Hand-over note: visit to a county mosquito control district

The district treats flooded fields and marsh edges with larvicide granules. It wants its own battery-powered multirotor farm drone to spread them. Its crews fly, maintain and repair the machines themselves, often an hour from a workshop. We expect to sell 120 a year.

What they need:

- 30 kg of granules per flight, in a hopper of 34 L to the brim. Granules are up to 6 mm across. They want at least 10 kg a minute, thrown out behind the aircraft and clear of it.
- 7 minutes of hover at full load. Their field chargers serve 14-cell lithium packs of 52 V, so ours must be of that kind.
- If any one motor stops at full load, the machine must stay up and land under control.
- It flies from levee tracks, so no more than 3.6 m across the blade tips.
- On the truck it gets a space 1.8 m square and 0.9 m high. One person must make it ready to fly without tools.
- Two people lift it: at most 50 kg with batteries, without granules.
- It lands on cut stubble, so nothing but the landing gear may come within 40 mm of the ground.
- A damaged motor or blade must be changed at the field's edge with hand tools, in 15 minutes.
- It works in showers and in granule dust.
- It must hold its height over vegetation and see obstacles on all sides.
- A remote stop must cut the motors even if the flight computer has failed.

In other months the district sprays liquid. Tanks are not part of this order, but the airframe should keep room and supports for them once the granule equipment is off.

Parts and assembly should cost no more than 12,000 dollars per aircraft. They buy spares from the same price list, so a cheap part that breaks often is no bargain to them.

---

**What must stay up when a motor stops**

I start with weight. My budget is 39.7 kg: 29.5 kg of aircraft with spreader and 10.2 kg of batteries. The pieces as drawn add up to about 43.7 kg, an estimate until one is weighed, so I size for 43.7 + 30 = 73.7 kg, or 723 N.

When a rotor fails, others must be throttled back to keep the machine level and on its heading. With six rotors, four then carry 181 N each; with eight, the busiest four carry about 128 N each. Within 3.6 m, six rotors could have 1.16 m propellers and would hover on less power. But they need 6 x 181 = 1,086 N of continuous thrust installed, against 8 x 128 = 1,024 N, and every spare is bigger. I take eight.

The rotors stand on a 2,400 mm circle with 864 mm propellers. Neighbours are 918 mm apart, which leaves 54 mm between tips. The bought motor gives 123 N continuously and 209 N for some seconds at 4,500 rpm, so eight give 8 x 209 / 723 = 2.3 times the weight. Hover takes 23 A each: 1.2 kW at 3,000 rpm is at most 3.8 N m, against 4.6 N m rated.

Two 14-cell packs of 52 V and 15 Ah feed them, the kind that the field chargers serve. Seven minutes at 8 x 23 = 184 A use 21.5 of the 30 Ah. Two packs of 5.1 kg are easier to lift than one of 10 kg, and they balance about the middle.

**Eight rotors on four roots**

Eight straight arms would leave the frame in pairs through each end and each side. The tanks need the ends and the batteries the sides. So four root arms leave at the corners, and each forks into two branches at 580 mm from the middle.

I design for 215 N at one pod. Two pods load a root arm with 430 N, centred 1,108 mm out. At the outer bolt hole, 300 mm out, that is 348 N m. The 55 mm octagonal 6061 extrusion has roughly 4,100 mm³ there after drilling, so about 85 MPa against 240. A branch is a bought carbon tube, 45 x 41 mm. Where it leaves its knuckle it sees 215 x 0.593 = 127 N m on 2,780 mm³, or 46 MPa.

Each branch folds about a vertical bolt. The lock bears 215 x 0.666 = 143 N m where the branch meets the fork. A lever latch would be quicker, but it leaves play once it wears. Instead, fork and knuckle each carry half of a 63 mm thread, and a collar screws over both; its cone squeezes the halves together. The price is nine turns by hand on each of eight collars. Two branches fold toward each side: one goes 99 degrees, the other stops at 70 and lies outside it. Folded, the aircraft is about 1.62 m square. The rotor cable runs inside the arm with 90 mm of slack in three loose turns; folding draws 70 mm.

The frame is four corner blocks, two side beams and two cross beams, screwed. A welded frame would be lighter in fasteners, but one bent beam would scrap it. All four blocks are the same piece, turned over or round.

**Blades and pods**

Blades fold on M6 pivots between hub and strap, so that each screw is held at both ends. A blade of about 102 g, centred some 178 mm out, pulls 0.102 x 0.178 x 471² = 4.0 kN at 4,500 rpm. I mould it in PA6-GF30. The moist material breaks at about 110 MPa, and propeller practice asks the root to hold twice its pull, so the edge of the pivot hole may see at most 110 / 2 = 55 MPa. An eye 28 mm wide and 11.3 mm thick on an 8 mm sleeve would see an estimated 91 there, 4.6 times its mean tension of 20. So the eye is 34 mm wide and 16.3 mm thick, on a 10 mm sleeve: 4.0 kN on 342 mm² is a mean of 11.7 MPa, or about 54 at the edge. The strap bears half the pull on 40 mm², or 50 MPa against 240. As the edge stress is an estimate, the root must first hold 2 x 4.0 = 8 kN in a pull test, and the first blades must be spun before any flies. The shank beside the eye is weaker: nearly all the pull on some 115 mm² is over 30 MPa, before thrust bends it and the corner at the eye adds its notch. I haven't shown that it stays under 55. That must be worked out, and the shank thickened if it doesn't, before the pull test.

Motor, controller and lamp form one pod. It is pinched on the branch by two screws, set upright by two more, and plugged in at its neck. That is the field repair.

**Granules that must miss the skids**

The hopper hangs under the frame between the legs, which leaves the middle for electronics and batteries. Its floor falls at about 34 degrees fore and aft and 46 at the sides, past the granules' repose of about 30. The rounded rear corners are flatter, about 29, so a few granules may stay there. A tall filler neck rises at the rear and a wide low one at the front, because granules heap: some 28 L go in as poured, and a hand through the front neck levels the rest. Two tie bars carry it on two carbon braces. Full, with spreader, it weighs about 330 N, or 82 N per hanger if shared evenly. Each brace then sees 82 x 0.232 = 19 N m on 464 mm³, or 41 MPa.

A spinning disc throws the granules. A flat one would release them 66 mm above the ground, only 8 mm over the foam sleeves on the skids. Longer legs would cure that, but they bend more and raise the load. I dish the disc by 15 degrees outside 38 mm radius instead: the rim's floor rises to 76 mm, and the throw leaves upward. One chute at the side feeds it, so the fan lies astern, and a guard closes the front half.

At 1,250 rpm, 10 kg a minute needs at most 0.167 x 131 x 0.076² = 0.13 N m of the 0.27 rated. The rest drives the stirrer through 16:1, up to 2.3 N m before losses; a shear pin lets go at 2. The gate bears about 10 N of granules, which drag with some 0.2 N m against 0.8 rated, so there is torque left for a wedged granule. Each obstacle radar is kept level by a servo: 95 g at 36 mm is 0.03 N m, against 0.1.

Standing loaded, each leg takes 181 N. At 199 mm from the brace clamp that is 36.0 N m on 614 mm³ of 25 x 1.5 mm tube, or 59 MPa; a 3 g landing gives 176 of 240.

**What 120 a year pays for**

The cost aim decides where tools are bought. Corner blocks, forks, knuckles, collars and blades are needed 480 to 1,920 times a year, so they are moulded in filled nylon, with draft, and only seats, bores and the collar's thread are machined. Pod bases, 960 a year, are die-cast. Beams and root arms are extruded with thick lands where screws go, which saves inserts. Small mounts are printed in PA12 without tools, and plates are laser-cut. The electronics box, tower and hopper are large shells, costly to print, so they get moulds despite the low number.

**Wiring, assembly, service**

Battery leads run inside the beams to one hub board. On it, unlike supplies have unlike plugs. All throttle lines pass a gate that a separate stop receiver can shut without the autopilot.

Landing gear comes first, then frame, branches, cables and pods, electronics, batteries and covers, obstacle radars and antennas, and the hopper from below. Propellers go on last.

**Against the brief**

- Payload 30 kg: met on thrust; the nylon corner blocks, forks and locks are to be load-tested.
- Hopper 34 L: met to the brim; 28 L as poured.
- 10 kg a minute: met by the drive; flow through the gate to be tested.
- Throw clear of the aircraft: it passes 18 mm over the sleeves, but I estimate that 4% meets the rear legs. Missed for that share; to be tested. The chute must be reshaped until the fan clears those legs and at least 10 kg a minute still pass; how far is to be tested, and it may cost swath and any flow above that.
- 7 minutes: met, with about a quarter of the charge left once the electronics are fed too.
- One motor out: met on thrust, by a short overload. Six rotors can lift it, with 738 N against 723, but to hold the heading as well the busiest need 128 N against 123 continuous, about 4% more. Shedding 2.8 kg of granules through the gate closes that, but takes 17 s at 10 kg a minute, and an overload of only 10 s would let the machine turn slowly in between. My weight is an estimate, and 1.5 kg more would ask 128 x 75.2 / 73.7 = 131 N and 26 s of shedding. That thrust takes about 35 x (131/123)^1.5 = 38 A. So I set the controllers to allow 39 A for 30 s, which heats the windings less than 10 s at the 79 A of full thrust, and the autopilot to open the gate as soon as a motor stops. Control, the flow while shedding, and hot thin air, to be tested.
- Across the tips: met, 3.26 m.
- Truck space: met, 1.62 m square and 0.77 m high.
- Ready without tools: met, though 72 collar turns are slow; whether a hand tightens the collars enough is to be tested.
- 50 kg: met at an estimated 43.7.
- Ground clearance: met, 54 mm under the guard.
- Repair in 15 minutes: to be tested.
- Showers and dust: seals, gaskets and a separate dry room for the spreader's drive; to be tested.
- Height and obstacles: one height radar and four obstacle radars; to be tested.
- Remote stop: provided; to be tested.
- Liquid tanks: bays, cradles and hose pegs are there, and the hopper comes out first. To be tested with tanks.
- 12,000 dollars: not costed, and how often parts break, so what spares cost the district, isn't known. Both must be worked out before release. The repeated corner block, the common pod and the printed mounts serve it.

The reshaped chute is not yet in the model that follows. It holds up release until the spreading tests have settled it. Nothing flies before the blade's shank is settled and its root has held its pull test, or fully loaded before the controllers are set.

design.py (build123d, millimetres) builds the pieces and their assembly, and ends with product, the parts list, where each made piece names the folder of its shop programs. Its other words: bodies: what moves as one, the first standing still; joins: how the copies of a body hold; joints: a tree, each at 0 in the pose drawn; stops: copies that meet at the end of a range; couples: gears, screws, belts and cables; springs: their two ends; cables: drawn only; order: each copy with the way it comes from, and how far; show: about six seconds of the product at work; carries: the load of its use; yearly: how many are made in a year; spec: the ratings, loads, sizes and flows of such a product; drives: what moves each axis; tools: tool points with their payload; balances: it walks, flies, swims or balances; unit: two parts of one bought reducer or screw. Part 1 of 4:

FILE: design.py
"""Farm octocopter with four forked folding arms, a 34 L hopper and a disc spreader. The nose points to -y."""

from collections import defaultdict
from functools import cache
from math import acos, atan2, cos, degrees, pi, radians, sin, sqrt, tan

from build123d import *


X, Y, Z = Vector(1, 0, 0), Vector(0, 1, 0), Vector(0, 0, 1)
CUT, CLIP, BOTH = Mode.SUBTRACT, Mode.INTERSECT, (1, -1)
CLEAR = {2: 2.4, 3: 3.4, 4: 4.5, 5: 5.5, 6: 6.6}
PITCH = {2: 0.4, 3: 0.5, 4: 0.7, 5: 0.8, 6: 1.0}
PILOT = 2.3  # for 2.9 thread-forming screws
DRAFT = 0.6
SLANT = tan(radians(DRAFT))


def polar(r, angle):
    return r * cos(radians(angle)), r * sin(radians(angle))


def four(x, y):
    return [(x, y), (-x, y), (-x, -y), (x, -y)]


# Centre frame; heights count from the plane of the arms
ARM_Z = 550
FRAME_TOP, FRAME_WALL, FRAME_SEAM = 44, 4, 0.4
BEAM_W, BEAM_H = 30, 80
BEAM_WALL, BEAM_EDGE, BEAM_LAND = 1.6, 2.2, 5.6
SKIM = 0.4  # milled off each face of an extrusion that sits in a seat
LIMITER_D, LIMITER_FLANGE = 8, 1  # a flanged steel bush takes the clamping force and the shear of each beam screw
SIDE_X, SIDE_MOUTH, CROSS_Y, CROSS_MOUTH, BEAM_SEAT = 206, 66, 130, 85, 48
SIDE_SCREWS, CROSS_SCREWS = (78, 104), (97, 123)
BAY_X = 135
SOCKET_R, SOCKET_W = 315, 108
CELL_RIB_Y, CELL_RIB_Z, CELL_DEPTH = 8.5, 11, 132.9
CELL_RIB, CELL_WALL, CELL_SKIN, CELL_DRAFT = 2.2, 1.5, 2.8, 0.52  # at the mouth; under the lands the wall is twice as thick
CAP_D, CAP_L, CAP_TEETH = 84, 16, 48
CRADLE_FLOOR = 2
CLIP_SCREWS, CLIP_WAY = (15, -15), -9  # under the side beams

# Root arm and fork
ROOT_AF, ROOT_FROM, ROOT_TO = 55, 230, 572
ROOT_WALL, ROOT_LAND, ROOT_ROOM = 2.2, 4.6, 0.7
ROOT_BOLTS = (242, 300)
SLEEVE_HOLE, LEG_FLANGE = 8.2, 7  # each bolt runs in a steel sleeve that bears its clamping force
LAND_R, LAND_W = ROOT_AF / 2 - SKIM + 0.05, 16
FORK_R, FORK_MOUTH, FORK_AF, FORK_TOP, FORK_GAP = 580, -83, 63, 34.5, 27
FORK_SCREWS, FORK_RIBS = (-68, -26), (-68, -54, -40, -26)
FORK_BOSS, FORK_WASHER, FORK_FACE, FORK_CABLE_HOLE = 2, 0.8, 3.6, 11
FORK_WELL = [(19.6, 15.4), (28.4, 15.4), (19.6, 25.4)]
POST_X, POST_SCREWS, POST_H, POST_FOOT, WHIP_FOOT = 20, ((10, 22), (10, -22)), 28, 6, 22
ROOT_CLIP_R, RADAR_R = 435, 365

# Branch, measured from the fork's centre; the hinge lies on its +y side
SPLAY, BRANCH_L, FOLD = 41, 700, 99.25  # folded, the pod rests against the next fork
SECOND_FOLD = 70  # two branches fold toward each side of the body: one goes all the way, and the other lies outside it
TUBE_D, TUBE_BORE, TUBE_FROM = 45, 41, 37
HINGE, HINGE_D, LUG_R, WASHER_T = (31, 36), 8, 8.5, 1.6
LUG_GROOVES, LUG_GROOVE, LUG_CORE, LUG_WEB_TO = (1.6, 10, 18.4), 5, 6.4, 45
STUB_FROM, THREAD_FROM, THREAD_TO, STUB_TO = 34, 42, 88, 104
GUSSET_TO, KNUCKLE_FLAT, STUB_ROOT_D, CROTCH = 53, 26.2, 61.2, 42.8
KNUCKLE_D, KNUCKLE_TO, TUBE_PIN_X = 49.6, 107, 70
LOCK_D, LOCK_CORE, LOCK_PITCH, LOCK_TIP_D, LOCK_TURNS = 63, 60.4, 6, 58.4, 9
NUT_D, NUT_TIP, RELIEF = LOCK_D + 0.4, 2.2, 6  # the collar's thread
COLLAR_FROM, COLLAR_TO, COLLAR_D, COLLAR_RIBS = 54, 122, 69, 30
PEG_X = 330

# Motor pod, about the motor's axis; heights count from the branch's axis
POD_D, POD_TOP, POD_BOTTOM, POD_WALL = 100, 8, -18, 2.5
CLAMP_FROM, CLAMP_TO, CLAMP_D, CLAMP_EAR = -90, -55, 51, 6
CLAMP_SCREWS, CLAMP_SLIT, SAW_D, SAW_AT = ((-84, 30), (-72, 30)), 1.5, 63, (-74, 48)
POD_PIN_X, POD_PIN_Z, POD_LEAD_IN = -72, 27.5, 0.8  # two screws pass into the tube, and set the motor upright
POD_PLUG, POD_PLUG_X, POD_PLUG_Z = (20, 22, 11), -62, -6  # XT90 with two signal pins
PLATE_T, PLATE_SCREWS = 2, four(38, 21)
MOTOR_SCREWS = [polar(22, 45 + 90 * k) for k in range(4)]
PHASE_HOLE = (38, 0)
BEARING_Z, STACK_Z = (8, 36), (16, 41)
BELL_TOP = 52

# Propeller
PROP_D, PIVOT_R, PIVOT_D, BLADE_FOLD = 864, 46, 10, (119, 124)  # the hub's rib stops the blade's trailing edge, or its leading edge
HUB_T, HUB_GAP, HUB_RIB, HUB_END, HUB_PILOT, HUB_SCREWS = 8, 19, (56, 14), 11, 10, four(10, 14)
HUB_BORES, HUB_FLUTES, HUB_FLUTE_D = ((-19, 0), (0, 0), (19, 0)), four(25, 8.5), 6
STRAP_T, BLADE_ROOT_D, PTFE_T, WAVE_GAP = 4, 34, 1, 0.7
BLADE_ROOT_T = HUB_GAP - 2 * PTFE_T - WAVE_GAP  # a wave washer under the blade sets its friction
EYE_GROOVE, EYE_WEB = (11.7, 13.9), 6  # the groove's radii; the wide boss inside it bears the blade's pull
# from the pivot: station, leading edge, trailing edge, pitch angle, thickness, rise; the shank is thinned to mould sound
BLADE = [(5, 11, -11.5, 0, 6.2, 0), (30, 13, -16, 6, 6.2, 0), (62, 21, -32, 16, 6.5, 1), (100, 25, -45, 17, 6.3, 2), (145, 24, -42, 14, 5.6, 3), (195, 21, -35, 12, 4.8, 5),
         (245, 18, -28, 10, 4.1, 7), (295, 15, -22, 9, 3.4, 9), (345, 11, -16, 8, 2.7, 12), (PROP_D / 2 - PIVOT_R, 5, -11, 7, 2, 14)]
ROTOR_ANGLES = (0, -41, -48, -35, 44, -21, -29, -15)

# Nose and tail covers, drawn at the nose
COVER_Y, COVER_SHEET, COVER_WALL, COVER_SEAT_Y, COVER_SEAT_T = -416, 3, 1.9, -408, 2.2
COVER_OUTLINE = [(0, -76), (92, -72), (181, -33), (196, 82), (190, 96), (76, 88), (0, 87)]
COVER_SCREWS, COVER_HOLES = [(s * 68, z) for s in BOTH for z in (-2, -54)], [(s * 33, z) for s in BOTH for z in (-6, -50)]
HOOP_T, HOOP_R, HOOP_X, HOOP_FLAT, HOOP_LEG, HOOP_FACE = 2, 3, 132, 88, 28, (-64, 28)
HOOP_SCREWS = ((120, 18), (120, -18))

# Electronics and batteries
BOX_X, BOX_Y, BOX_FLOOR, BOX_TOP, BOX_EAR, SHELL = 68, 113.7, -40, 45, 142, 2.2
BOX_SCREWS, BOX_PORT, BOX_GROMMETS = four(45, CROSS_Y), 30, ((0, 98), (0, -98))
BOX_PORTS, BOX_BORE, PAYLOAD_SOCKET = (29, -29), 28, (-44, -98)
TOWER_Y, TOWER_EAVE, TOWER_TOP, TOWER_RIDGE, BEACON_Y = 106, 166, 192, 32, 58
BUTTON_Z, BUTTON_HOLE = 130, 16.2
BOARD, BOARD_Z, BOARD_T, BOARD_SCREWS = (112, 170), -31, 2.4, four(48, 58)
BATTERY_PAD, LEAD_HOLE, MOTOR_PADS = (8, 13), 5.2, ((20, 51), (41, 36))  # in each quarter of the hub board
TRAY, TRAY_POST, TRAY_T = (112, 180), 60, 2
PILOT_Y, DAMPERS, DAMPER_H = -36, four(26, 40), 8
RADIO_Y, REGULATORS, UNIT_SCREW = 42, ((23, 76), (-23, 76)), 14
BUCKET_X, BUCKET, BUCKET_FLOOR = 128, (114, 218), -111
BATTERY = (104, 206, 215)
KEEPER_Y, KEEPER_W, KEEPER_SEAT, KEEPER_TRAVEL = 54, 16, 7, 10
SPRING_D, SPRING_WIRE, SPRING_L, SPRING_FREE, SPRING_AT = 4.5, 0.5, 22, 29, (-12, -10.9)  # shuts the keeper
STAND_SCREWS, STAND_FACE, STAND_WINDOWS, FACE_SCREWS = (33, -33), 10.5, (23, 32), [(s * 24.6, z) for s in BOTH for z in (21, 38.5)]
QS12, QS12_Z, CONTACT_Y, LEAD_PORT = (21, 43, 24), 20, 11, 16  # the socket's plus is on its own +y side

# Landing gear; heights count from the floor
LEG_D, LEG_WALL, LEG_SPLAY, LEG_RAKE, LEG_BEND_R = 25, 1.5, 20, 30, 55
LEG_AT = Vector(335, 478, 54)  # a point on the leg's axis
SLEEVE_D, SLEEVE_FROM, SLEEVE_L = 58, 170, 208
LEG_SEAT, LEG_BOLT, SLEEVE_BORE = 22, 52, 24
BRACE_Z, BRACE_X, BRACE_D, BRACE_BORE, BRACE_END, BRACE_TIP, BRACE_BOLT_X, BRACE_BOLT_Y = 308, 208, 22, 19, 384, 192, 168, 9
CAMERA_Y, CAMERA_CASE, CAMERA_OFF, CAMERA_SEAT = -371, (62, 44, 78), -18, 19
ALTIMETER_X, ALTIMETER_DROP = 48, 66

# Hopper and spreader; heights count from their datum, which lies PAYLOAD_Z above the floor
PAYLOAD_Z = 25
HOPPER, HOPPER_WALL, HOPPER_RIM, HOPPER_TOP, HOPPER_TILT = (370, 530), 3, 304, 411, 9
OUTLET_Y, NECK_D, NECK_Z = 60, 126, 140
THROAT, THROAT_Y, THROAT_Z = 96, 49, 156  # the funnel ends inside the neck, so it leaves no ledge
FILLER_Y, FILLER, FILLER_TOP, MOUTH_PITCH = 205, (244, 110), 600, 6
# Granules heap, so each end has a filler neck: its y, rim, length and diameter. Poured, 28 of the 34 L fill; the front neck takes a hand to level them.
MOUTHS = {"Filler cap": (FILLER_Y, 630, 40, 90), "Front filler cap": (-192, 442, 72, 130)}
HANGER_Y, HANGER_Z = 90, 340
TIE_D, TIE_WALL, TIE_END = 20, 1.5, HOPPER[0] / 2 + 1  # two tubes through both walls carry the hopper
LEVEL_Z, KNOB_X, KNOB_Z, KNOBS = 198, 72.5, 150, (X, Y, -X)
DRUM_D, DRUM_WALL, DRUM_FROM, DRUM_TO, DRUM_BAND = 134, 3.5, 66, 161, 1.5
FEED_TURN, TUNNEL, CHUTE = -75, 30, 34  # the works are drawn with the chute on -y, and turned by this angle
DRUM_BOSSES, LEDGE_R = [polar(56, 45 + 90 * k) for k in range(4)], 59.5
PORT_SCREWS = DRUM_BOSSES[:3]  # the gate sweeps over the fourth
GUARD_TOP, GUARD_SCREW_Z, INLETS, INLET_Z, INLET_D = 90, 84, (115, 12), 87, 16
DISC_D, DISC_Z, DISC_SEAT, DRIVE_PIN_Z, VANES = 152, 38, 47, 54.5, 6
DISC_T, DISH, DISH_FROM, DISH_BLEND, VANE_H = 3, 15, 38, 40, 9  # the disc is dished, so that the throw rises over the skids
DECK_POSTS, DECK_Z, CARD_Z, PORT_Z, SHEET = four(46, 22), 93.6, 70, 131, 2
MODULE, DISC_TEETH, PINION_TEETH, GATE_TEETH, SERVO_TEETH, GEAR_FACE, GEAR_HUB = 1, 54, 18, 56, 28, 5, 6
BACKLASH, DISC_GEAR_Z, GATE_GEAR_Z, GATE_Z, STIRRER_Z = 0.15, 80.5, 130.9, 133.2, 154
CARTRIDGE_SCREWS, REDUCER_SCREWS, GATE_SCREWS = [polar(15.5, 90 + 120 * k) for k in range(3)], ((0, 16), (0, -16)), ((0, 13), (0, -13))

# Obstacle radars, under the root arms; each looks along its own +x
RADAR_DROP, RADAR, RADAR_Y, RADAR_BACK, STRAP_SCREW, STRAP_W = -87, (16, 108, 68), 26, 28, 38, 16
SERVO_SCREWS, HORN_Y, TRUNNION_Y, RADAR_GLAND = (9, -20), -18, 17.5, 10

# Worked out from the above
LEG_WAY = Vector(sin(radians(LEG_SPLAY)) * cos(radians(LEG_RAKE)), sin(radians(LEG_RAKE)), -cos(radians(LEG_SPLAY)) * cos(radians(LEG_RAKE)))
LEG_SIDE = Vector(cos(radians(LEG_SPLAY)), 0, sin(radians(LEG_SPLAY)))
LEG_HEAD, LEG_KNEE, LEG_FOOT = (LEG_AT + LEG_WAY * ((z - LEG_AT.Z) / LEG_WAY.Z) for z in (ARM_Z - FRAME_TOP, BRACE_Z, SLEEVE_D / 2))
HINGE_AT = Vector(*HINGE).rotate(Axis.Z, SPLAY)
EAR_FACE = Plane((0, HINGE_AT.Y - HINGE_D / 2, FORK_GAP), z_dir=Z - Y * SLANT)
BEAM_TOP, TRAY_Z = BEAM_H / 2, BOARD_Z + BOARD_T + TRAY_POST
HOOP_FRONT, HOOP_BACK = COVER_SEAT_Y + COVER_SEAT_T, -(CROSS_Y + BEAM_W / 2 + FRAME_WALL)
MOTOR_X = MODULE * (DISC_TEETH + PINION_TEETH) / 2
SERVO_AT = polar(MODULE * (GATE_TEETH + SERVO_TEETH) / 2, 180 - 2 * 360 / GATE_TEETH)
MOTOR_FEET, SERVO_FEET = ((MOTOR_X, 12.5), (MOTOR_X, -12.5)), ((SERVO_AT[0], 13), (SERVO_AT[0], -13))
RIM_WAY = Y.rotate(Axis.X, -HOPPER_TILT)
SLOPE = Vector((HOPPER[0] - THROAT) / 2, 0, HOPPER_RIM - THROAT_Y * tan(radians(HOPPER_TILT)) - THROAT_Z).normalized()
FLANK = RIM_WAY.cross(SLOPE)
LEVEL_AT = Vector(THROAT / 2, THROAT_Y, THROAT_Z) + SLOPE * ((LEVEL_Z - THROAT_Z) / SLOPE.Z)
LEVEL_PLANES = [Plane((s * LEVEL_AT.X, THROAT_Y, LEVEL_Z), x_dir=(s * SLOPE.X, 0, SLOPE.Z), z_dir=(s * FLANK.X, FLANK.Y, FLANK.Z)) for s in BOTH]
LEVEL_SCREWS = (16, -16)


# ---------------------------------------------------------------- features

def outline(points, plane=Plane.XY, r=0):
    """A sketch through points; r, or a point's third number, rounds the corner."""
    flat = [tuple(p[:2]) for p in points]
    if sum(a[0] * b[1] - a[1] * b[0] for a, b in zip(flat, flat[1:] + flat[:1])) < 0:
        flat.reverse()
    with BuildSketch(plane) as sketch:
        Polygon(*flat, align=None)
        for p in points:
            if radius := (p[2] if len(p) > 2 else r):
                fillet(sketch.vertices().sort_by_distance((p[0], p[1], 0))[0], radius)
    return sketch.sketch


def level(z):
    return Plane.XY.offset(z)


def across(x):
    return Plane.YZ.offset(x)


def corners(x0, x1, y0, y1):
    return [(x0, y0), (x1, y0), (x1, y1), (x0, y1)]


def octagon(flats):
    return [polar(flats / 2 / cos(pi / 8), 22.5 + 45 * k) for k in range(8)]


def pad(points, plane, depth, r=0, taper=0, mode=Mode.ADD):
    """Extrudes an outline from its plane."""
    return extrude(outline(points, plane, r), depth, taper=taper, mode=mode)


def block(x0, x1, y0, y1, z0, z1, r=0, on=Plane.XY, mode=Mode.ADD):
    return pad(corners(x0, x1, y0, y1), on.offset(z0), z1 - z0, r, mode=mode)


def boss(at, way, d, length, d_end=None, mode=Mode.ADD):
    """A cylinder or cone from a point along a direction."""
    with Locations(Plane(Vector(at), z_dir=way)):
        base = (Align.CENTER, Align.CENTER, Align.MIN)
        return Cone(d / 2, d_end / 2, length, align=base, mode=mode) if d_end else Cylinder(d / 2, length, align=base, mode=mode)


def bore(at, way, d, length, d_end=None):
    boss(at, way, d, length, d_end, CUT)


def through(at, way, d, length):
    bore(Vector(at) - way * (length / 2), way, d, length)


def holes(points, d, z0, z1):
    with Locations(*((x, y, (z0 + z1) / 2) for x, y in points)):
        Cylinder(d / 2, z1 - z0, mode=CUT)


def turned(profile, arc=360, mode=Mode.ADD):
    """Revolves (radius, z) about Z."""
    revolve(outline(profile, Plane.XZ), Axis.Z, arc, mode=mode)


def sleeve(profile, arc=360, mode=Mode.ADD):
    """Revolves (x, radius) about X, from +z toward -y."""
    revolve(outline(profile, Plane.XZ), Axis.X, arc, mode=mode)


def coil(r_wide, r_narrow, narrow, pitch, turns=1):
    """The rib or groove of a right-handed 60 degree thread about Z, from +x upward."""
    half = narrow / 2 + abs(r_narrow - r_wide) * tan(radians(30))
    with BuildPart() as p:
        with BuildLine() as path:
            Helix(pitch, pitch * turns, r_narrow)
        sweep(outline([(r_wide, -half), (r_narrow, -narrow / 2), (r_narrow, narrow / 2), (r_wide, half)], Plane.XZ), path.line, is_frenet=True)
    return p.part


def handed(part, hand, plane=Plane.XZ):
    """The piece, or with hand -1 its mirror image."""
    return part if hand > 0 else mirror(part, plane)


def slit_ring(plane, d, width, wall=3.5):
    """A ring with ears toward the plane's +x, which a 2.9 screw from +y draws shut."""
    r = d / 2
    boss(plane.origin - plane.z_dir * (width / 2), plane.z_dir, d + 2 * wall, width)
    block(r + 1, r + wall + 9, -7, 3.5, -width / 2, width / 2, on=plane)
    through(plane.origin, plane.z_dir, d, width + 60)
    block(0, r + wall + 10, -0.5, 0.5, -width, width, on=plane, mode=CUT)
    seat = plane.origin + plane.x_dir * (r + wall + 4.5)
    bore(seat, plane.y_dir, 3.2, 4)
    bore(seat, -plane.y_dir, PILOT, 8)


def ring_screw(plane, d, wall=3.5):
    """Where the screw of a slit ring sits."""
    return Plane(plane.origin + plane.x_dir * (d / 2 + wall + 4.5) + plane.y_dir * 3.5, z_dir=plane.y_dir).location


# ---------------------------------------------------------------- centre frame

DIAGONAL = Vector(1, 1, 0).normalized()
MOUTH = Plane(DIAGONAL * SOCKET_R, x_dir=(1, -1, 0), z_dir=-DIAGONAL)
BAND = SOCKET_W / sqrt(2)
FAR, NEAR = (SOCKET_R + SOCKET_W / 2) / sqrt(2), (SOCKET_R - SOCKET_W / 2) / sqrt(2)
SIDE_IN, SIDE_OUT = SIDE_X - BEAM_W / 2 - FRAME_WALL, SIDE_X + BEAM_W / 2 + FRAME_WALL
CROSS_IN, CROSS_OUT = CROSS_Y - BEAM_W / 2 - FRAME_WALL, CROSS_Y + BEAM_W / 2 + FRAME_WALL
CORNER = [(SIDE_IN, SIDE_MOUTH), (SIDE_OUT, SIDE_MOUTH), (SIDE_OUT, SIDE_OUT - BAND), (FAR, NEAR), (NEAR, FAR), (BAY_X, BAY_X + BAND), (BAY_X, CROSS_OUT),
          (CROSS_MOUTH, CROSS_OUT), (CROSS_MOUTH, CROSS_IN), (SIDE_IN, CROSS_IN)]


def root_seat(mouth, seat, depth, milled):
    """The drafted room for a root arm. A land on each of four flats is milled straight, and ends in the arm's stop."""
    flats = [Plane(mouth.origin, x_dir=mouth.x_dir.rotate(Axis((0, 0, 0), mouth.z_dir), 90 * k), z_dir=mouth.z_dir) for k in range(4)]
    with BuildPart() as room:
        pad(octagon(ROOT_AF + ROOT_ROOM + 2 * seat * SLANT), mouth, depth, taper=DRAFT)
        for flat in flats:
            pad(corners(LAND_R - 0.2, ROOT_AF, -LAND_W / 2, LAND_W / 2), flat, depth, taper=-DRAFT, mode=CUT)
        for flat in flats if milled else ():
            block(0, LAND_R, -LAND_W / 2 - 2, LAND_W / 2 + 2, 0, seat, on=flat)
    return room.part


@cache
def beam_rooms():
    """The seats of side beam and cross beam, and the cable way between them; they open toward the aircraft's middle"""
    side, cross, end = SIDE_X + BEAM_W / 2 + 0.05, CROSS_Y + BEAM_W / 2 + 0.05, CROSS_MOUTH + BEAM_SEAT
    rooms = []
    for half, tight, walls in ((BEAM_TOP - SKIM + 0.1, (side, SIDE_MOUTH + BEAM_SEAT), [(side, side - BAND), (side, SIDE_MOUTH - 1)]),
                               (BEAM_TOP - SKIM + 0.1, (end, cross), [(CROSS_MOUTH - 1, cross), (end, cross), (end, CROSS_IN + 10), (end + 11, CROSS_IN - 1)]),
                               (15, (SIDE_X, CROSS_Y), [(end - 5, CROSS_Y + 10), (side - 2, CROSS_Y + 10)])):
        mouth = [tuple(Vector(*at) - Vector(*polar(160, 45 + turn)))[:2] for at, turn in ((walls[-1], 1), (walls[0], -1))]
        with BuildPart() as room:
            pad(walls + mouth, level(-FRAME_TOP), 2 * FRAME_TOP)
            pad([(-200, half + 200 * SLANT), (50, half - 50 * SLANT), (50, 50 * SLANT - half), (-200, -half - 200 * SLANT)],
                Plane((*tight, 0), x_dir=DIAGONAL, z_dir=(1, -1, 0)).offset(-100), 200, mode=CLIP)
        rooms.append(room.part)
    return rooms


@cache
def corner_cells(milled):
    """The root arm's seat and the cells round it; a rib stands behind each edge of the lands that take the lift"""
    arm = root_seat(MOUTH, SOCKET_R - ROOT_FROM, CELL_DEPTH, milled)
    with BuildPart() as cells:
        with BuildSketch(MOUTH):
            Rectangle(SOCKET_W - 2 * CELL_SKIN, 2 * (FRAME_TOP - CELL_SKIN))
            Polygon(*octagon(ROOT_AF + 2.5 + 2 * CELL_WALL), align=None, mode=CUT)
            with GridLocations(2 * CELL_RIB_Y, 0, 2, 1):
                Rectangle(CELL_RIB, SOCKET_W, mode=CUT)
            with GridLocations(0, 2 * CELL_RIB_Z, 1, 2):
                Rectangle(SOCKET_W, CELL_RIB / 2, mode=CUT)
        extrude(amount=CELL_DEPTH, taper=CELL_DRAFT)
        add(arm)
        pad([(BAY_X + 2.4, SOCKET_R), (BAY_X + 2.4, CROSS_OUT), (BAY_X, CROSS_OUT - 3), (BAY_X, CROSS_IN + 12), (BAY_X + 9, CROSS_IN + 3), (SOCKET_R, CROSS_IN + 3), (SOCKET_R, SOCKET_R)],
            level(-FRAME_TOP), 2 * FRAME_TOP, mode=CLIP)
    return cells.part


CORNER_HOLES = [(SIDE_X, y) for y in SIDE_SCREWS] + [(x, CROSS_Y) for x in CROSS_SCREWS]
BOLT_HOLES = [polar(r, 45) for r in ROOT_BOLTS]


@cache
def make_corner_block(machined=True):
    rooms = [*beam_rooms(), corner_cells(machined)]
    with BuildPart() as p:
        for way in BOTH:
            pad(CORNER, Plane.XY, way * BEAM_TOP, taper=DRAFT)
            with BuildSketch(level(way * BEAM_TOP)):
                Polygon(*CORNER, align=None)
                offset(amount=-BEAM_TOP * SLANT - FRAME_SEAM, kind=Kind.INTERSECTION)
            extrude(amount=way * FRAME_WALL, taper=DRAFT)
        for room in rooms:
            add(room, mode=CUT)
        if machined:
            holes(CORNER_HOLES, LIMITER_D, -FRAME_TOP, FRAME_TOP)
            holes(BOLT_HOLES, SLEEVE_HOLE, -FRAME_TOP, FRAME_TOP)
            for x, z in HOOP_SCREWS:
                bore((x, CROSS_Y, z), Y, CLEAR[5], BEAM_W)
    return p.part


@cache
def make_socket_cap(drilled=True):
    """Closes the corner block's cells; the outer bolt's sleeve pins its two tongues. It stands along z."""
    with BuildPart() as p:
        pad(four(SOCKET_W / 2 - 0.5, FRAME_TOP - 0.5), Plane.XY, 2.5, r=3)
        teeth = [polar(CAP_D / 2 - 1.4 * (k % 2), 180 * k / CAP_TEETH) for k in range(2 * CAP_TEETH)]
        pad(teeth, level(2.5), CAP_L - 4.5, taper=1)
        boss((0, 0, CAP_L - 2), Z, CAP_D - 4, 2, CAP_D - 8)
        for s in BOTH:
            pad(corners(-6.8, 6.8, s * 36.6, s * 40.8), Plane.XY, -24, taper=1)
            block(-6.8, 6.8, s * 36.6, s * 40.8, 0, 2.5)
        bore((0, 0, 0), Z, CAP_D - 8, CAP_L - 2.5, CAP_D - 9)
        bore((0, 0, 0), -Z, CAP_D - 8, 25, CAP_D - 7)
        pad(octagon(ROOT_AF + ROOT_ROOM), Plane.XY, CAP_L, mode=CUT)
        if drilled:
            through((0, 0, ROOT_BOLTS[1] - SOCKET_R), Y, SLEEVE_HOLE, SOCKET_W)
    return p.part


def screw_land(angle, face, wall, land, aside=0):
    """Where an extrusion's wall, which faces that way, thickens for tapped holes."""
    return [tuple(Vector(face - t, aside + u).rotate(Axis.Z, angle))[:2] for t, u in ((wall, -5), (land, -4.2), (land, 4.2), (wall, 5))]


def beam_hollow():
    (a, b, c, d), sides = four(BEAM_W / 2 - BEAM_WALL, BEAM_TOP - BEAM_EDGE), [screw_land(180, BEAM_W / 2, BEAM_WALL, BEAM_LAND, -z) for _, z in HOOP_SCREWS]
    return [a, *screw_land(90, BEAM_TOP, BEAM_WALL, BEAM_LAND), b, *sides[0], *sides[1], c, *screw_land(270, BEAM_TOP, BEAM_WALL, BEAM_LAND), d]


def root_hollow():
    inner = octagon(ROOT_AF - 2 * ROOT_WALL)
    return [at for k in range(4) for at in screw_land(90 * k, ROOT_AF / 2, ROOT_WALL, ROOT_LAND) + inner[2 * k:2 * k + 2]]


def beam(plane, half, drilled):
    pad(four(BEAM_W / 2, BEAM_TOP), plane.offset(-half), 2 * half)
    pad(beam_hollow(), plane.offset(-half), 2 * half, mode=CUT)
    for s, t in four(1, 1):
        block(-BEAM_W, BEAM_W, t * (BEAM_TOP - SKIM), t * BEAM_H, s * (half - BEAM_SEAT - 1), s * half, on=plane, mode=CUT)
    for at, way, d, _ in drilled:
        bore(at, way, d, BEAM_LAND)


# each hole in a wall: its mouth, the way in, its diameter, and whether it is tapped
SIDE_BEAM_HOLES = ([((0, s * y, t * BEAM_TOP), -Z * t, 5, True) for s in BOTH for t in BOTH for y in SIDE_SCREWS] + [((0, y, BEAM_TOP), -Z, 4, True) for y in STAND_SCREWS]
                   + [((0, KEEPER_Y, BEAM_TOP), -Z, 5, True)] + [((0, s * CONTACT_Y, BEAM_TOP), -Z, LEAD_PORT, False) for s in BOTH] + [((0, y, -BEAM_TOP), Z, 4, True) for y in CLIP_SCREWS])
CROSS_BEAM_HOLES = ([((s * x, 0, t * BEAM_TOP), -Z * t, 5, True) for s in BOTH for t in BOTH for x in CROSS_SCREWS] + [((x, 0, BEAM_TOP), -Z, 5, True) for x, _ in BOX_SCREWS[:2]]
                    + [((s * x, -BEAM_W / 2, z), Y, 5, True) for s in BOTH for x, z in HOOP_SCREWS] + [((x, BEAM_W / 2, 0), -Y, BOX_PORT, False) for x in BOX_PORTS])
FLATS = (Y, Z, -Y, -Z)
ROOT_SEATS = ((ROOT_FROM, SOCKET_R + 1), (FORK_R + FORK_MOUTH - 1, ROOT_TO))
ROOT_HOLES = [(X * (FORK_R + x) + n * (ROOT_AF / 2), -n, 4, True) for x in FORK_SCREWS for n in FLATS] + [((r, 0, t * ROOT_AF / 2), -Z * t, SLEEVE_HOLE, False) for r in ROOT_BOLTS for t in BOTH]


@cache
def make_side_beam():
    with BuildPart() as p:
        beam(Plane.XZ, SIDE_MOUTH + BEAM_SEAT, SIDE_BEAM_HOLES)
    return p.part


@cache
def make_cross_beam():
    with BuildPart() as p:
        beam(Plane.YZ, CROSS_MOUTH + BEAM_SEAT, CROSS_BEAM_HOLES)
    return p.part


@cache
def make_tank_cradle(hand):
    """The faceted horn on a corner block that carries a spray tank's shoulder."""
    points = [(190, 114, 0), (224, 114, 0), (256, 186, 0), (194, 249, 0), (190, 249, 0), (190, 114, 60), (197, 114, 60), (190, 245, 45), (195, 245, 45)]
    inner = [(192, 116, 2), (221.8, 116, 2), (251, 185.8, 2), (193.4, 246.6, 2), (192, 246.6, 2), (192, 116, 57.6), (195.6, 116, 57.6), (192, 243, 43.2), (193.8, 243, 43.2)]
    with BuildPart() as p:
        ConvexPolyhedron(points)
        pad([(160, 158, 6), (191, 150), (191, 190), (160, 182, 6)], Plane.XY, CRADLE_FLOOR)
        ConvexPolyhedron(inner, mode=CUT)
        holes(BOLT_HOLES, SLEEVE_HOLE + 0.2, 0, CRADLE_FLOOR)
        holes(BOLT_HOLES[1:], 13, CRADLE_FLOOR, 60)
        holes([(206, 140), (214, 175)], 20, 0, CRADLE_FLOOR)  # powder outlets
    return handed(p.part, hand)


@cache
def make_cable_clip():
    """Holds a side radar's leads under the side beam."""
    with BuildPart() as p:
        block(CLIP_WAY - 5, 7, -21, 21, -2.5, 0, r=2)
        block(CLIP_WAY - 5, CLIP_WAY + 4.5, -21, 21, -14, 0, r=2)
        block(CLIP_WAY, 7, -9, 9, -14, 0, r=2)
        block(CLIP_WAY - 2.5, CLIP_WAY + 2.5, -21, 21, -12, 0, mode=CUT)
        holes([(0, y) for y in CLIP_SCREWS], CLEAR[4], -3, 0)
    return p.part


# ---------------------------------------------------------------- arms

@cache
def make_root_arm():
    with BuildPart() as p:
        pad(octagon(ROOT_AF), across(ROOT_FROM), ROOT_TO - ROOT_FROM)
        pad(root_hollow(), across(ROOT_FROM), ROOT_TO - ROOT_FROM, mode=CUT)
        for start, end in ROOT_SEATS:
            with BuildSketch(across(start)):
                Rectangle(ROOT_AF + 2, ROOT_AF + 2)
                Rectangle(ROOT_AF - 2 * SKIM, ROOT_AF - 2 * SKIM, mode=CUT)
            extrude(amount=end - start, mode=CUT)
        for at, way, d, _ in ROOT_HOLES:
            bore(at, way, d, ROOT_LAND)
    return p.part


def stub_face(x, hand=1):
    """The plane across a branch, in the fork's coordinates, looking back at the fork."""
    return Plane((*polar(x, hand * SPLAY), 0), z_dir=(*polar(-1, hand * SPLAY), 0))


@cache
def fork_room(milled):
    """The root arm's seat, the chamber beyond it and a cable window into each branch"""
    arm = root_seat(across(FORK_MOUTH), ROOT_TO - FORK_R - FORK_MOUTH, 130, milled)
    with BuildPart() as room:
        add(arm)
        for hand in BOTH:
            split(bisect_by=stub_face(STUB_FROM - FORK_FACE, hand))
        for hand in BOTH:
            pad(corners(hand * 6, hand * 26, -10, 10), across(0), 45, taper=DRAFT)
        for hand in BOTH:
            split(bisect_by=stub_face(STUB_FROM, hand))
    return room.part


def half_lock(side, root):
    """Half of the threaded and coned spigot of a fold, along x: side 0 is the knuckle's, 180 the fork's. root: its section, (x, radius), from the bore to where the thread begins."""
    neck, turn = LOCK_CORE / 2 - 0.4, side - 10
    groove = Rot(0, 0, turn) * coil(LOCK_D / 2 + 0.3, LOCK_CORE / 2, NUT_TIP + 0.2, LOCK_PITCH, 200 / 360)
    with BuildPart() as blank:
        sleeve([*root, (THREAD_TO - 7, LOCK_D / 2), (THREAD_TO - 6, neck), (THREAD_TO - 1, neck), (THREAD_TO, LOCK_CORE / 2), (STUB_TO, LOCK_TIP_D / 2), (STUB_TO, root[0][1])], 180)
    with BuildPart() as p:
        add(blank.part.rotate(Axis.X, 180 - side))
        for x in range(THREAD_FROM + LOCK_PITCH // 2, THREAD_TO, LOCK_PITCH):
            if root[-1][0] - 3 < (begins := x + LOCK_PITCH * turn / 360) < THREAD_TO - RELIEF:
                add(Rot(0, 90, 0) * Pos(0, 0, begins) * groove, mode=CUT)
    return p.part


@cache
def make_fork(milled=True):
    web, deck, side, nose = FORK_TOP - 4.4, FORK_TOP - 4.1, FORK_AF / 2, STUB_FROM / cos(radians(SPLAY))
    with BuildPart() as ear:  # a pocketed plate that carries the hinge bolt
        pad([(-54, -1), (-54, side - 1), (2, HINGE_AT.Y + 14, 10), (17, side + 0.5), (nose + 1, -1)], level(FORK_GAP - 1), web - FORK_GAP + 1, taper=1)
        split(bisect_by=EAR_FACE)
        with BuildSketch(level(web)):
            rim = [(-51, -2), (-51, side - 3), HINGE_AT, (15, side - 1.3), (nose - 1.8, -2)]
            for a, b in (*zip(rim, rim[1:]), ((-51, 8.5), (nose - 11.5, 8.5)), ((-50.6, side - 3.4), (-31, 8.7)), ((-21, 8.7), HINGE_AT), ((10, -2), (10, 35))):
                way = Vector(b) - Vector(a)
                with Locations(Vector(a) + way / 2):
                    Rectangle(way.length, 2.4, rotation=degrees(atan2(way.Y, way.X)))
            for at, r in ((rim[1], 1.7), (rim[3], 1.5), (HINGE_AT, 6.4), (POST_SCREWS[0], 3.4), ((POST_X, 0), FORK_CABLE_HOLE / 2 + 2.4)):
                with Locations(at):
                    Circle(r)
        extrude(amount=FORK_TOP - web)
        holes([(HINGE_AT.X, HINGE_AT.Y)], 6.2, 0, FORK_TOP)
    with BuildPart() as gusset:  # carries the stub's free edge into the ear
        pad([(24, -9), (GUSSET_TO, -4), (GUSSET_TO, 0), (STUB_FROM + 4, 13.5), (24, 30)], level(FORK_GAP - 1).rotated((0, 0, SPLAY)), deck - FORK_GAP + 1, taper=1)
        split(bisect_by=EAR_FACE)
    relief = [(COLLAR_FROM + 5, LOCK_CORE / 2 - 0.1), (COLLAR_FROM + 6, LOCK_CORE / 2 - 0.1), (COLLAR_FROM + 8.5, LOCK_D / 2)]
    room, stub = fork_room(milled), half_lock(180, [(STUB_FROM, KNUCKLE_D / 2 + 0.1), (STUB_FROM, STUB_ROOT_D / 2), (GUSSET_TO + 0.5, STUB_ROOT_D / 2), *relief])
    with BuildPart() as p:  # one quarter, mirrored twice
        pad(octagon(FORK_AF), across(FORK_MOUTH), nose - FORK_MOUTH)
        pad([(16.6, 0), (17.2, side), (nose, side), (nose, 0)], Plane.XY, deck)
        block(FORK_MOUTH, nose, 0, side, 0, side, mode=CLIP)
        for x, thick, reach in [(FORK_MOUTH, 3, FORK_TOP)] + [(x - 1, 2, FORK_TOP - 0.5) for x in FORK_RIBS]:
            pad([(0, 0), (reach, 0), *octagon(2 * reach)[:2], (0, reach)], across(x), thick)
        for z0, z1, reach in ((0, 1, 34), (10.5, 12.5, 34), (20, 22, 27)):
            block(FORK_MOUTH, FORK_RIBS[-1], 0, reach, z0, z1)
        split(bisect_by=stub_face(STUB_FROM))
        add([ear.part, gusset.part])
        for at, n in ((X * x + n * FORK_TOP, n) for x in FORK_SCREWS for n in (Y, Z)):
            boss(at - n * 4, n, 12.8, 4 + FORK_BOSS, 12.4)
            bore(at - n * FORK_WASHER, n, 9.4, 4, 9.7)
            through(at, n, CLEAR[4], 20)
        add(room, mode=CUT)
        pad(FORK_WELL, level(FORK_TOP), -9.8, r=1, taper=1, mode=CUT)  # cores out the corner behind the stub
        bore((FORK_WELL[0][0] + 1.6, 21.4, FORK_TOP), -Z, 2.6, 14.5, 2.2)
        holes([(POST_X, 0)], FORK_CABLE_HOLE, 0, FORK_TOP)
        holes(POST_SCREWS[:1], PILOT, FORK_GAP - 1, FORK_TOP)
        block(FORK_MOUTH, STUB_TO, 0, STUB_TO, 0, STUB_TO, mode=CLIP)
        mirror(about=Plane.XY)
        mirror(about=Plane.XZ)
        add([Rot(0, 0, hand * SPLAY) * Rot(90 - 90 * hand, 0, 0) * stub for hand in BOTH])
        for way in BOTH:  # parts the stubs where they would merge
            pad([(CROTCH, -1.4, 1), (GUSSET_TO, -1.8), (GUSSET_TO, 1.8), (CROTCH, 1.4, 1)], Plane.XY, way * (FORK_TOP + 1), taper=-DRAFT, mode=CUT)
    return p.part


@cache
def lug_grooves():
    """The rooms between the ribs on the upper half of the knuckle's lug."""
    hx, hy = HINGE
    back, front = hx - LUG_R - 1, LUG_WEB_TO + 0.2
    with BuildPart() as rooms:
        for z in LUG_GROOVES:
            pad([(back, hy), (hx + LUG_CORE + 0.1, hy), (hx + LUG_CORE + 0.7, 19), (front, 19), (front, 2 * hy), (back, 2 * hy)], level(z), LUG_GROOVE)
        holes([HINGE], 2 * LUG_CORE, 0, FORK_GAP)
        bore((0, 0, 0), X, LOCK_CORE - 2.6, THREAD_TO)
    return rooms.part


@cache
def make_knuckle(bored=True):
    """Bonded on the branch: it lies in the fork's stub and completes its thread."""
    (hx, hy), tall, start = HINGE, FORK_GAP - WASHER_T, STUB_FROM + 0.3
    neck, grooves = LOCK_CORE / 2 - 1.5, lug_grooves()
    half = half_lock(0, [(start + 1, TUBE_D / 2 + 1), (start + 3, neck), (THREAD_FROM + 2, neck), (THREAD_FROM + 4, LOCK_D / 2)])
    with BuildPart() as lug:  # five ribs carry the weight of an unlocked branch into the hinge
        boss((hx, hy, 0), Z, 2 * LUG_R, tall, 2 * LUG_R - 0.6)
        pad([(hx + 3, hy - 5), (start + 0.6, 19), (LUG_WEB_TO, 19), (LUG_WEB_TO, hy - 7), (hx + 7, hy + 4)], Plane.XY, LUG_GROOVES[-1], taper=1)
        add(grooves, mode=CUT)
        mirror(about=Plane.XY)
    with BuildPart() as p:
        boss((start, 0, 0), X, KNUCKLE_D, KNUCKLE_TO - start)
        for s in BOTH:
            split(bisect_by=Plane((start, 0, 0), z_dir=X - Z * (s * SLANT)))
        add([half, lug.part])
        revolve(outline(corners(STUB_TO, KNUCKLE_TO, -TUBE_D / 2, 1.2 - LOCK_TIP_D / 2), Plane.XZ), Axis.X, 180)
        for s in BOTH:  # clears the fork's gussets
            pad(corners(STUB_FROM, GUSSET_TO + 2, -1, LOCK_D), level(s * KNUCKLE_FLAT), s * 8, taper=-3, mode=CUT)
        with BuildSketch(across(KNUCKLE_TO)) as flutes:  # glue flutes thin the threaded side
            Circle(TUBE_D / 2 + 3.2)
            Rectangle(TUBE_D, 2 * TUBE_D, align=(Align.MIN, Align.CENTER), mode=CLIP)
            with PolarLocations(0, 9, 90, 180):
                Rectangle(2 * TUBE_D, 1.8, mode=CUT)
            Rectangle(4, 2 * TUBE_D, mode=CUT)
        for flute in flutes.sketch.faces():
            floor = GUSSET_TO + 5 if abs(flute.center().Z) > TUBE_D / 2 else TUBE_FROM + 2
            extrude(flute, floor - KNUCKLE_TO, taper=DRAFT, mode=CUT)
        bore((start, 0, 0), X, TUBE_BORE - 2, TUBE_FROM - start)  # this lip keeps the cable off the tube's cut end
        if bored:
            bore((TUBE_FROM, 0, 0), X, TUBE_D + 0.2, KNUCKLE_TO)
            through((hx, hy, 0), Z, HINGE_D + 0.1, 2 * FORK_GAP)
            through((TUBE_PIN_X, 0, 0), Y, 4, LOCK_D + 2)
        else:
            bore((TUBE_FROM, 0, 0), X, TUBE_D - 2, KNUCKLE_TO - TUBE_FROM, TUBE_D - 0.2)
            for s in BOTH:
                bore((hx, hy, 0), Z * s, HINGE_D - 0.9, tall, HINGE_D - 0.4)
    return p.part

@cache
def make_collar(threaded=True):
    """The lock nut of a fold, along z; its cone draws stub and knuckle together."""
    r, core, grip = COLLAR_D / 2, LOCK_CORE / 2, COLLAR_FROM + 44
    groove = coil(core - 0.2, NUT_D / 2, NUT_TIP, LOCK_PITCH)
    with BuildPart() as p:
        turned([(core + 2.3, COLLAR_FROM), (r + 1.3, COLLAR_FROM), (r + 1.2, COLLAR_FROM + 3), (r, COLLAR_FROM + 3), (r - 0.5, grip), (r - 2, STUB_TO + 4), (r - 4.5, COLLAR_TO - 6),
                (r - 4.7, COLLAR_TO - 1), (r - 5.7, COLLAR_TO), (TUBE_D / 2 + 0.3, COLLAR_TO), (TUBE_D / 2 + 0.4, COLLAR_TO - 3), (r - 7.5, COLLAR_TO - 4),
                (LOCK_TIP_D / 2 - 0.2, STUB_TO + 3.2), (core, THREAD_TO), (core + 0.2, THREAD_TO - 1), (core + 0.5, COLLAR_FROM + 6.5), (core + 1.7, COLLAR_FROM + 5.5),
                (core + 1.8, COLLAR_FROM + 0.5)])
        with BuildSketch(level(COLLAR_FROM + 3)):
            with PolarLocations(r - 0.6, COLLAR_RIBS):
                Rectangle(3.4, 3.8)
        extrude(amount=grip - COLLAR_FROM - 4, taper=0.8)
        if threaded:
            bore((0, 0, THREAD_TO), -Z, NUT_D + 0.2, RELIEF)
            for z in range(THREAD_FROM + LOCK_PITCH, THREAD_TO - RELIEF, LOCK_PITCH):
                add(Pos(0, 0, z) * groove, mode=CUT)
    return p.part


# Steel tubes round M6 bolts. Those in nylon are a little shorter than what they pass, so the bolt nips that and then comes down on the tube
BUSH_BORE, BUSH_CHAMFER = 6.2, 0.3
BUSHES = {"Hinge sleeve": 2 * FORK_GAP - 0.6, "Bolt sleeve": 2 * FRAME_TOP + CRADLE_FLOOR + LEG_FLANGE - 0.6, "Blade sleeve": HUB_GAP}


@cache
def make_steel_sleeve(length, d=HINGE_D):
    r, c = d / 2, BUSH_CHAMFER
    with BuildPart() as p:
        turned([(BUSH_BORE / 2, 0), (r - c, 0), (r, c), (r, length - c), (r - c, length), (BUSH_BORE / 2, length)])
    return p.part


PEG_PLANE = Plane((0, 0, 0), x_dir=-Z, z_dir=X)


@cache
def make_hose_peg():
    with BuildPart() as p:
        block(-4, 4, -7, 3.5, -46, -30)
        slit_ring(PEG_PLANE, TUBE_D, 8, 2.5)
        block(-4, 4, -0.5, 0.5, -46, -30, mode=CUT)
        through((0, -1.5, -39.5), X, 7, 10)
    return p.part


@cache
def make_root_clip():
    with BuildPart() as p:
        pad(octagon(ROOT_AF + 5), across(-4.5), 9)
        block(-4.5, 4.5, ROOT_AF / 2, ROOT_AF / 2 + 11, -7, 3.5)
        pad(octagon(ROOT_AF), across(-5), 10, mode=CUT)
        block(-5, 5, 0, ROOT_AF, -0.5, 0.5, mode=CUT)
        bore((0, ROOT_AF / 2 + 7, 0), Z, 3.2, 4)
        bore((0, ROOT_AF / 2 + 7, 0), -Z, PILOT, 8)
    return p.part


# ---------------------------------------------------------------- pods and propellers

@cache
def pod_room():
    """The controller's room under the deck"""
    with BuildPart() as room:
        boss((0, 0, POD_BOTTOM), Z, POD_D - 2 * POD_WALL, POD_TOP - 3 - POD_BOTTOM, POD_D - 2 * POD_WALL - 1.8)
        for x, y in PLATE_SCREWS:
            rib = Plane((x, y, POD_TOP - 3), x_dir=(x, y, 0), z_dir=-Z)
            pad([(-4.5, -4.5, 4), (9, -4.5), (9, 4.5), (-4.5, 4.5, 4)], rib, POD_TOP - 3 - POD_BOTTOM, taper=2, mode=CUT)
    return room.part


@cache
def pod_socket():
    """The seats of the tube and of the power socket, as cast."""
    with BuildPart() as room:
        boss((CLAMP_FROM, 0, 0), X, TUBE_D - 0.5, CLAMP_TO - CLAMP_FROM, TUBE_D - 2.4)
        pad([(y, POD_PLUG_Z + z) for y, z in four(POD_PLUG[1] / 2 + 0.3, POD_PLUG[2] / 2 + 0.3)], across(CLAMP_TO), 12, r=2.2, taper=1.2)
    return room.part


@cache
def make_pod_base(machined=True):
    room, socket = pod_room(), pod_socket()
    with BuildPart() as p:
        boss((CLAMP_FROM, 0, 0), X, CLAMP_D, CLAMP_TO - CLAMP_FROM + 2)
        boss((CLAMP_TO + 2, 0, 0), X, CLAMP_D, 1, 2)
        for z in (POD_TOP, POD_BOTTOM):
            way = Z * (z / abs(z))
            boss((0, 0, 0), way, POD_D, abs(z), POD_D - abs(z) / 22)
            pad(corners(CLAMP_TO - 1, -40, -17, 17), Plane.XY, z, taper=1.5)
            boss((POD_PIN_X, 0, 0), way, 11, POD_PIN_Z, 9)
            pad(corners(CLAMP_FROM + 1, CLAMP_TO - 11, 20, CLAMP_SCREWS[0][1] + 5.5), Plane.XY, way.Z * (CLAMP_EAR - 2), r=3, taper=2)
            for x, y in CLAMP_SCREWS:
                pad([(x - 4.2, 20), (x + 4.2, 20), (x + 4.2, y + 4.5, 4), (x - 4.2, y + 4.5, 4)], Plane.XY, way.Z * CLAMP_EAR, taper=2)
        add(room, mode=CUT)
        add(socket, mode=CUT)
        bore((0, 0, POD_TOP - 3), Z, 28.4, 3, 28)
        bore((*PHASE_HOLE, POD_TOP - 3), Z, 10.4, 3, 10)
        for x, y in CLAMP_SCREWS:
            for s in BOTH:
                bore((x, y, 0), Z * s, 2.5, CLAMP_EAR, 3.1)
        if machined:
            bore((CLAMP_FROM, 0, 0), X, TUBE_D + 0.05, CLAMP_TO - CLAMP_FROM)
            bore((CLAMP_FROM, 0, 0), X, TUBE_D + 2 * POD_LEAD_IN, 2 * POD_LEAD_IN, TUBE_D - 2 * POD_LEAD_IN)
            holes([(POD_PIN_X, 0)], 4, -POD_PIN_Z, POD_PIN_Z)
            holes([SAW_AT], SAW_D, -CLAMP_SLIT / 2, CLAMP_SLIT / 2)
            holes(CLAMP_SCREWS, CLEAR[4], 0, CLAMP_EAR)
            holes(CLAMP_SCREWS, 4, -CLAMP_EAR, 0)
            holes(MOTOR_SCREWS, CLEAR[4], 0, POD_TOP)
            holes(PLATE_SCREWS, 3, POD_BOTTOM, POD_BOTTOM + 9)
            holes(PLATE_SCREWS, 2.5, POD_BOTTOM, POD_BOTTOM + 11)
    return p.part


@cache
def make_pod_plate():
    with BuildPart() as p:
        boss((0, 0, 0), Z, POD_D - 3, PLATE_T)
        holes(PLATE_SCREWS, CLEAR[3], 0, PLATE_T)
        holes([(PLATE_SCREWS[1][0], 0)], 5, 0, PLATE_T)  # the lamp's lead
    return p.part


HUB_BAR = [(PIVOT_R + HUB_END, HUB_END, 10), (25, HUB_END, 9), (16, 20, 6), (-16, 20, 6), (-25, HUB_END, 9), (-PIVOT_R - HUB_END, HUB_END, 10)]
HUB_BAR += [(-x, -y, r) for x, y, r in HUB_BAR]


def hub_rib():
    return outline(four(HUB_RIB[0] / 2, HUB_RIB[1] / 2), level(HUB_T), 2)


@cache
def make_propeller_hub():
    with BuildPart() as p:
        pad(HUB_BAR, Plane.XY, HUB_T)
        extrude(hub_rib(), HUB_GAP)
        holes(HUB_BORES, HUB_PILOT, 0, HUB_T + HUB_GAP)
        holes(HUB_FLUTES, HUB_FLUTE_D, HUB_T, HUB_T + HUB_GAP)
        holes(HUB_SCREWS, CLEAR[4], 0, HUB_T)
        holes([(PIVOT_R, 0), (-PIVOT_R, 0)], 6, 0, HUB_T)
    return p.part


@cache
def make_blade_strap():
    half = [(PIVOT_R + HUB_END, HUB_END, 10), (PIVOT_R - 10, HUB_END, 8), (PIVOT_R - 20, 8, 8), (20 - PIVOT_R, 8, 8), (10 - PIVOT_R, HUB_END, 8), (-PIVOT_R - HUB_END, HUB_END, 10)]
    with BuildPart() as p:
        pad(half + [(-x, -y, r) for x, y, r in half], Plane.XY, STRAP_T)
        holes([(PIVOT_R, 0), (-PIVOT_R, 0)], 6.3, 0, STRAP_T)
        with BuildSketch():
            with GridLocations(34, 0, 2, 1):
                SlotOverall(22, 6)
        extrude(amount=STRAP_T, mode=CUT)
    return p.part


def aerofoil(x, lead, trail, pitch, thick, rise):
    """A cambered section with a land at each edge for the mould's parting."""
    land, camber = 0.4, 0.03 * (lead - trail) * min(pitch / 7, 1)
    spots = [(0, 0), (0.04, 0.48), (0.14, 0.85), (0.32, 1), (0.55, 0.84), (0.8, 0.44), (1, 0)]
    faces = [[(y := lead + (trail - lead) * t, rise + y * tan(radians(pitch)) + 4 * camber * t * (1 - t) + s * (land + (thick / 2 - land) * f)) for t, f in spots] for s in BOTH]
    with BuildSketch(across(x)) as section:
        with BuildLine():
            Spline(faces[0])
            Line(faces[0][-1], faces[1][-1])
            Spline(faces[1][::-1])
            Line(faces[1][0], faces[0][0])
        make_face()
    return section.sketch


@cache
def make_blade(hand):
    """hand 1 turns counter-clockwise from above."""
    with BuildPart() as p:
        loft([aerofoil(*row) for row in BLADE])
        r, t = BLADE_ROOT_D / 2, BLADE_ROOT_T / 2
        turned([(0, -t), (r - 0.2, -t), (r, 0), (r - 0.2, t), (0, t)])
        through((0, 0, 0), Z, PIVOT_D + 0.2, BLADE_ROOT_T)
        for s in BOTH:  # cored by one narrow groove under each washer
            with BuildSketch(level(s * t)):
                Circle(EYE_GROOVE[1])
                Circle(EYE_GROOVE[0], mode=CUT)
            extrude(amount=s * (EYE_WEB / 2 - t), taper=1.5, mode=CUT)
        split(bisect_by=across(0.5 - r))  # a flat for the gate, deeper than the eye's draft
    return handed(p.part, hand)


# ---------------------------------------------------------------- landing gear

@cache
def make_skid_hoop():
    top = LEG_HEAD + LEG_WAY * LEG_SEAT
    flip = lambda v: Vector(v.X, -v.Y, v.Z)
    with BuildPart() as p:
        with BuildLine() as path:
            FilletPolyline(top, LEG_FOOT, flip(LEG_FOOT), flip(top), radius=LEG_BEND_R)
        with BuildSketch(Plane(top, z_dir=LEG_WAY)):
            Circle(LEG_D / 2)
            Circle(LEG_D / 2 - LEG_WALL, mode=CUT)
        sweep(path=path.wire())
        for at in (LEG_HEAD + LEG_WAY * LEG_BOLT, flip(LEG_HEAD + LEG_WAY * LEG_BOLT)):
            through(at, LEG_SIDE, 5.2, 2 * LEG_D)
    return p.part


@cache
def make_skid_sleeve():
    with BuildPart() as p:
        turned(corners(SLEEVE_BORE / 2, SLEEVE_D / 2, 0, SLEEVE_L))
    return p.part


@cache
def make_leg_socket(hand):
    """Under a corner block, on the root arm's two bolts."""
    head = Vector(LEG_HEAD.X, LEG_HEAD.Y, 0)
    with BuildPart() as p:
        boss(head - LEG_WAY * 20, LEG_WAY, 44, 90, 33)
        boss(head + LEG_WAY * LEG_BOLT - LEG_SIDE * 18.5, LEG_SIDE, 13, 37)
        split(bisect_by=Plane.XY, keep=Keep.BOTTOM)
        pad([(230, -14), (312, -14), (312, 28), (290, 51), (246, 51), (230, 30)], Plane((0, 0, 0), x_dir=DIAGONAL, z_dir=Z), -LEG_FLANGE, r=8)
        bore(head + LEG_WAY * LEG_SEAT, LEG_WAY, LEG_D + 0.2, 60)
        through(head + LEG_WAY * LEG_BOLT, LEG_SIDE, 5.2, 40)
        holes(BOLT_HOLES, SLEEVE_HOLE + 0.2, -LEG_FLANGE, 0)
    return handed(p.part, hand)


KNEE_PLANE = Plane((0, 0, 0), x_dir=LEG_SIDE, z_dir=-LEG_WAY)
KNEE_SCREWS = (-8, 30)


@cache
def make_brace_clamp(hand):
    """Pinches a leg, and takes a long and a cross brace."""
    long, tip, pin = BRACE_X - LEG_KNEE.X, BRACE_TIP - LEG_KNEE.X, BRACE_BOLT_X - LEG_KNEE.X
    with BuildPart() as p:
        boss(LEG_WAY * 20, -LEG_WAY, LEG_D + 9, 64)
        for z in KNEE_SCREWS:
            pad([(10, z - 8), (29, z - 8, 6), (29, z + 8, 6), (10, z + 8)], Plane(KNEE_PLANE.y_dir * 7, x_dir=LEG_SIDE, z_dir=-KNEE_PLANE.y_dir), 14)
        boss((long, -17, 0), Y, BRACE_D + 8, 34)
        boss((pin - 12, 0, 0), X, BRACE_D + 7, long - pin + 12)
        for x in (pin - 12, pin + 9):
            boss((x, 0, 0), X, BRACE_D + 10, 3)
        ConvexPolyhedron([(long, y, z) for y in (-12, 3) for z in (-11, 12)] + [tuple(LEG_WAY * t + KNEE_PLANE.y_dir * (7 * s)) for t in (12, -38) for s in BOTH])
        for at in ((long, BRACE_BOLT_Y), (pin, 0)):
            boss((*at, -16), Z, 11, 32)
        through((0, 0, 0), LEG_WAY, LEG_D, 120)
        block(0, 40, -0.75, 0.75, -30, 50, on=KNEE_PLANE, mode=CUT)
        through((long, 0, 0), Y, BRACE_D + 0.2, 120)
        bore((tip, 0, 0), -X, BRACE_D + 0.2, 60)
        holes([(long, BRACE_BOLT_Y), (pin, 0)], 4.2, -16, 16)
        holes([(long, BRACE_BOLT_Y)], 9, 16, 30)
        for z in KNEE_SCREWS:
            through(KNEE_PLANE.from_local_coords((22.5, 0, z)), KNEE_PLANE.y_dir, CLEAR[4], 16)
    return handed(p.part, hand)


# ---------------------------------------------------------------- covers

def cover_form(inset):
    """The faceted mass of a cover, less a wall of that thickness."""
    facets = [((0, COVER_Y, 0), (0.07, -1, 0)), ((0, COVER_Y, 46), (0.07, -1, 0.36)), ((90, COVER_Y + 6, 0), (1, -0.8, -0.04)), ((90, COVER_Y + 6, 50), (1, -0.86, 0.2))]
    with BuildPart() as p:
        block(0, 260, COVER_Y - 1, -265, -90, 110)
        for at, normal in facets:
            split(bisect_by=Plane(at, z_dir=normal).offset(-inset), keep=Keep.BOTTOM)
        mirror(about=Plane.YZ)
        for x, z in COVER_SCREWS:
            bore((x, COVER_SEAT_Y + inset * COVER_SEAT_T / COVER_WALL, z), -Y, 11 + 0.7 * inset, 10, 38 + 0.7 * inset)
    return p.part


COVER_TRIM = COVER_OUTLINE + [(-x, z) for x, z in COVER_OUTLINE[-2:0:-1]]


@cache
def make_nose_cover():
    outer, inner = cover_form(0), cover_form(COVER_WALL)
    with BuildPart() as p:
        add(outer)
        add(inner, mode=CUT)
        pad(COVER_TRIM, Plane.XZ, 500, mode=CLIP)
        for spots, d in ((COVER_SCREWS, CLEAR[4]), (COVER_HOLES, CLEAR[3])):
            for x, z in spots:
                through((x, COVER_Y, z), Y, d, 40)
    return p.part


HOOP_LINE = [(HOOP_SCREWS[0][0] - 12, HOOP_BACK - HOOP_T / 2), (HOOP_X, HOOP_BACK - HOOP_T / 2), (HOOP_X, HOOP_FRONT + HOOP_T / 2 + (HOOP_X - HOOP_FLAT + 2) * tan(radians(57))), (HOOP_FLAT - 2, HOOP_FRONT + HOOP_T / 2)]
HOOP_LINE += [(-x, y) for x, y in HOOP_LINE[::-1]]
HOOP_WINDOWS, HOOP_WINDOW_D, HOOP_APRON, CLINCH_HOLE = (-195, -245, -295), 24, 78, 5.4


@cache
def make_cover_hoop():
    """Rings the tank bay and carries the cover"""
    with BuildPart() as p:
        with BuildLine() as path:
            FilletPolyline(*HOOP_LINE, radius=HOOP_R + HOOP_T / 2)
        sweep(outline(four(HOOP_T / 2, HOOP_LEG), Plane((*HOOP_LINE[0], 0), x_dir=Y, z_dir=X)), path.wire())
        pad([(-HOOP_APRON, 0), (-HOOP_APRON, HOOP_FACE[0], 5), (HOOP_APRON, HOOP_FACE[0], 5), (HOOP_APRON, 0)], Plane.XZ.offset(-HOOP_FRONT), -HOOP_T)
        for x, z in COVER_SCREWS:
            through((x, HOOP_FRONT, z), Y, CLINCH_HOLE, 10)
        for s in BOTH:
            for x, z in HOOP_SCREWS:
                through((s * x, HOOP_BACK, z), Y, CLEAR[5] + 0.5, 10)
            for y in HOOP_WINDOWS:
                through((s * HOOP_X, y, 0), X, HOOP_WINDOW_D, 10)
    return p.part


# ---------------------------------------------------------------- electronics and batteries

GASKET, GASKET_W, GASKET_T = (BOX_X + 2, BOX_Y + 2), 4, 3  # closed-cell EPDM foam
GASKET_GAP, TOWER_FLANGE, TOWER_WALL = 2, 3, 2
BOX_RIM = BOX_TOP - GASKET_GAP


@cache
def box_form(wall):
    with BuildPart() as p:
        pad(four(BOX_X - wall, BOX_Y - wall), level(BOX_RIM), BOX_FLOOR + wall - BOX_RIM, r=8 - wall, taper=DRAFT)
    return p.part
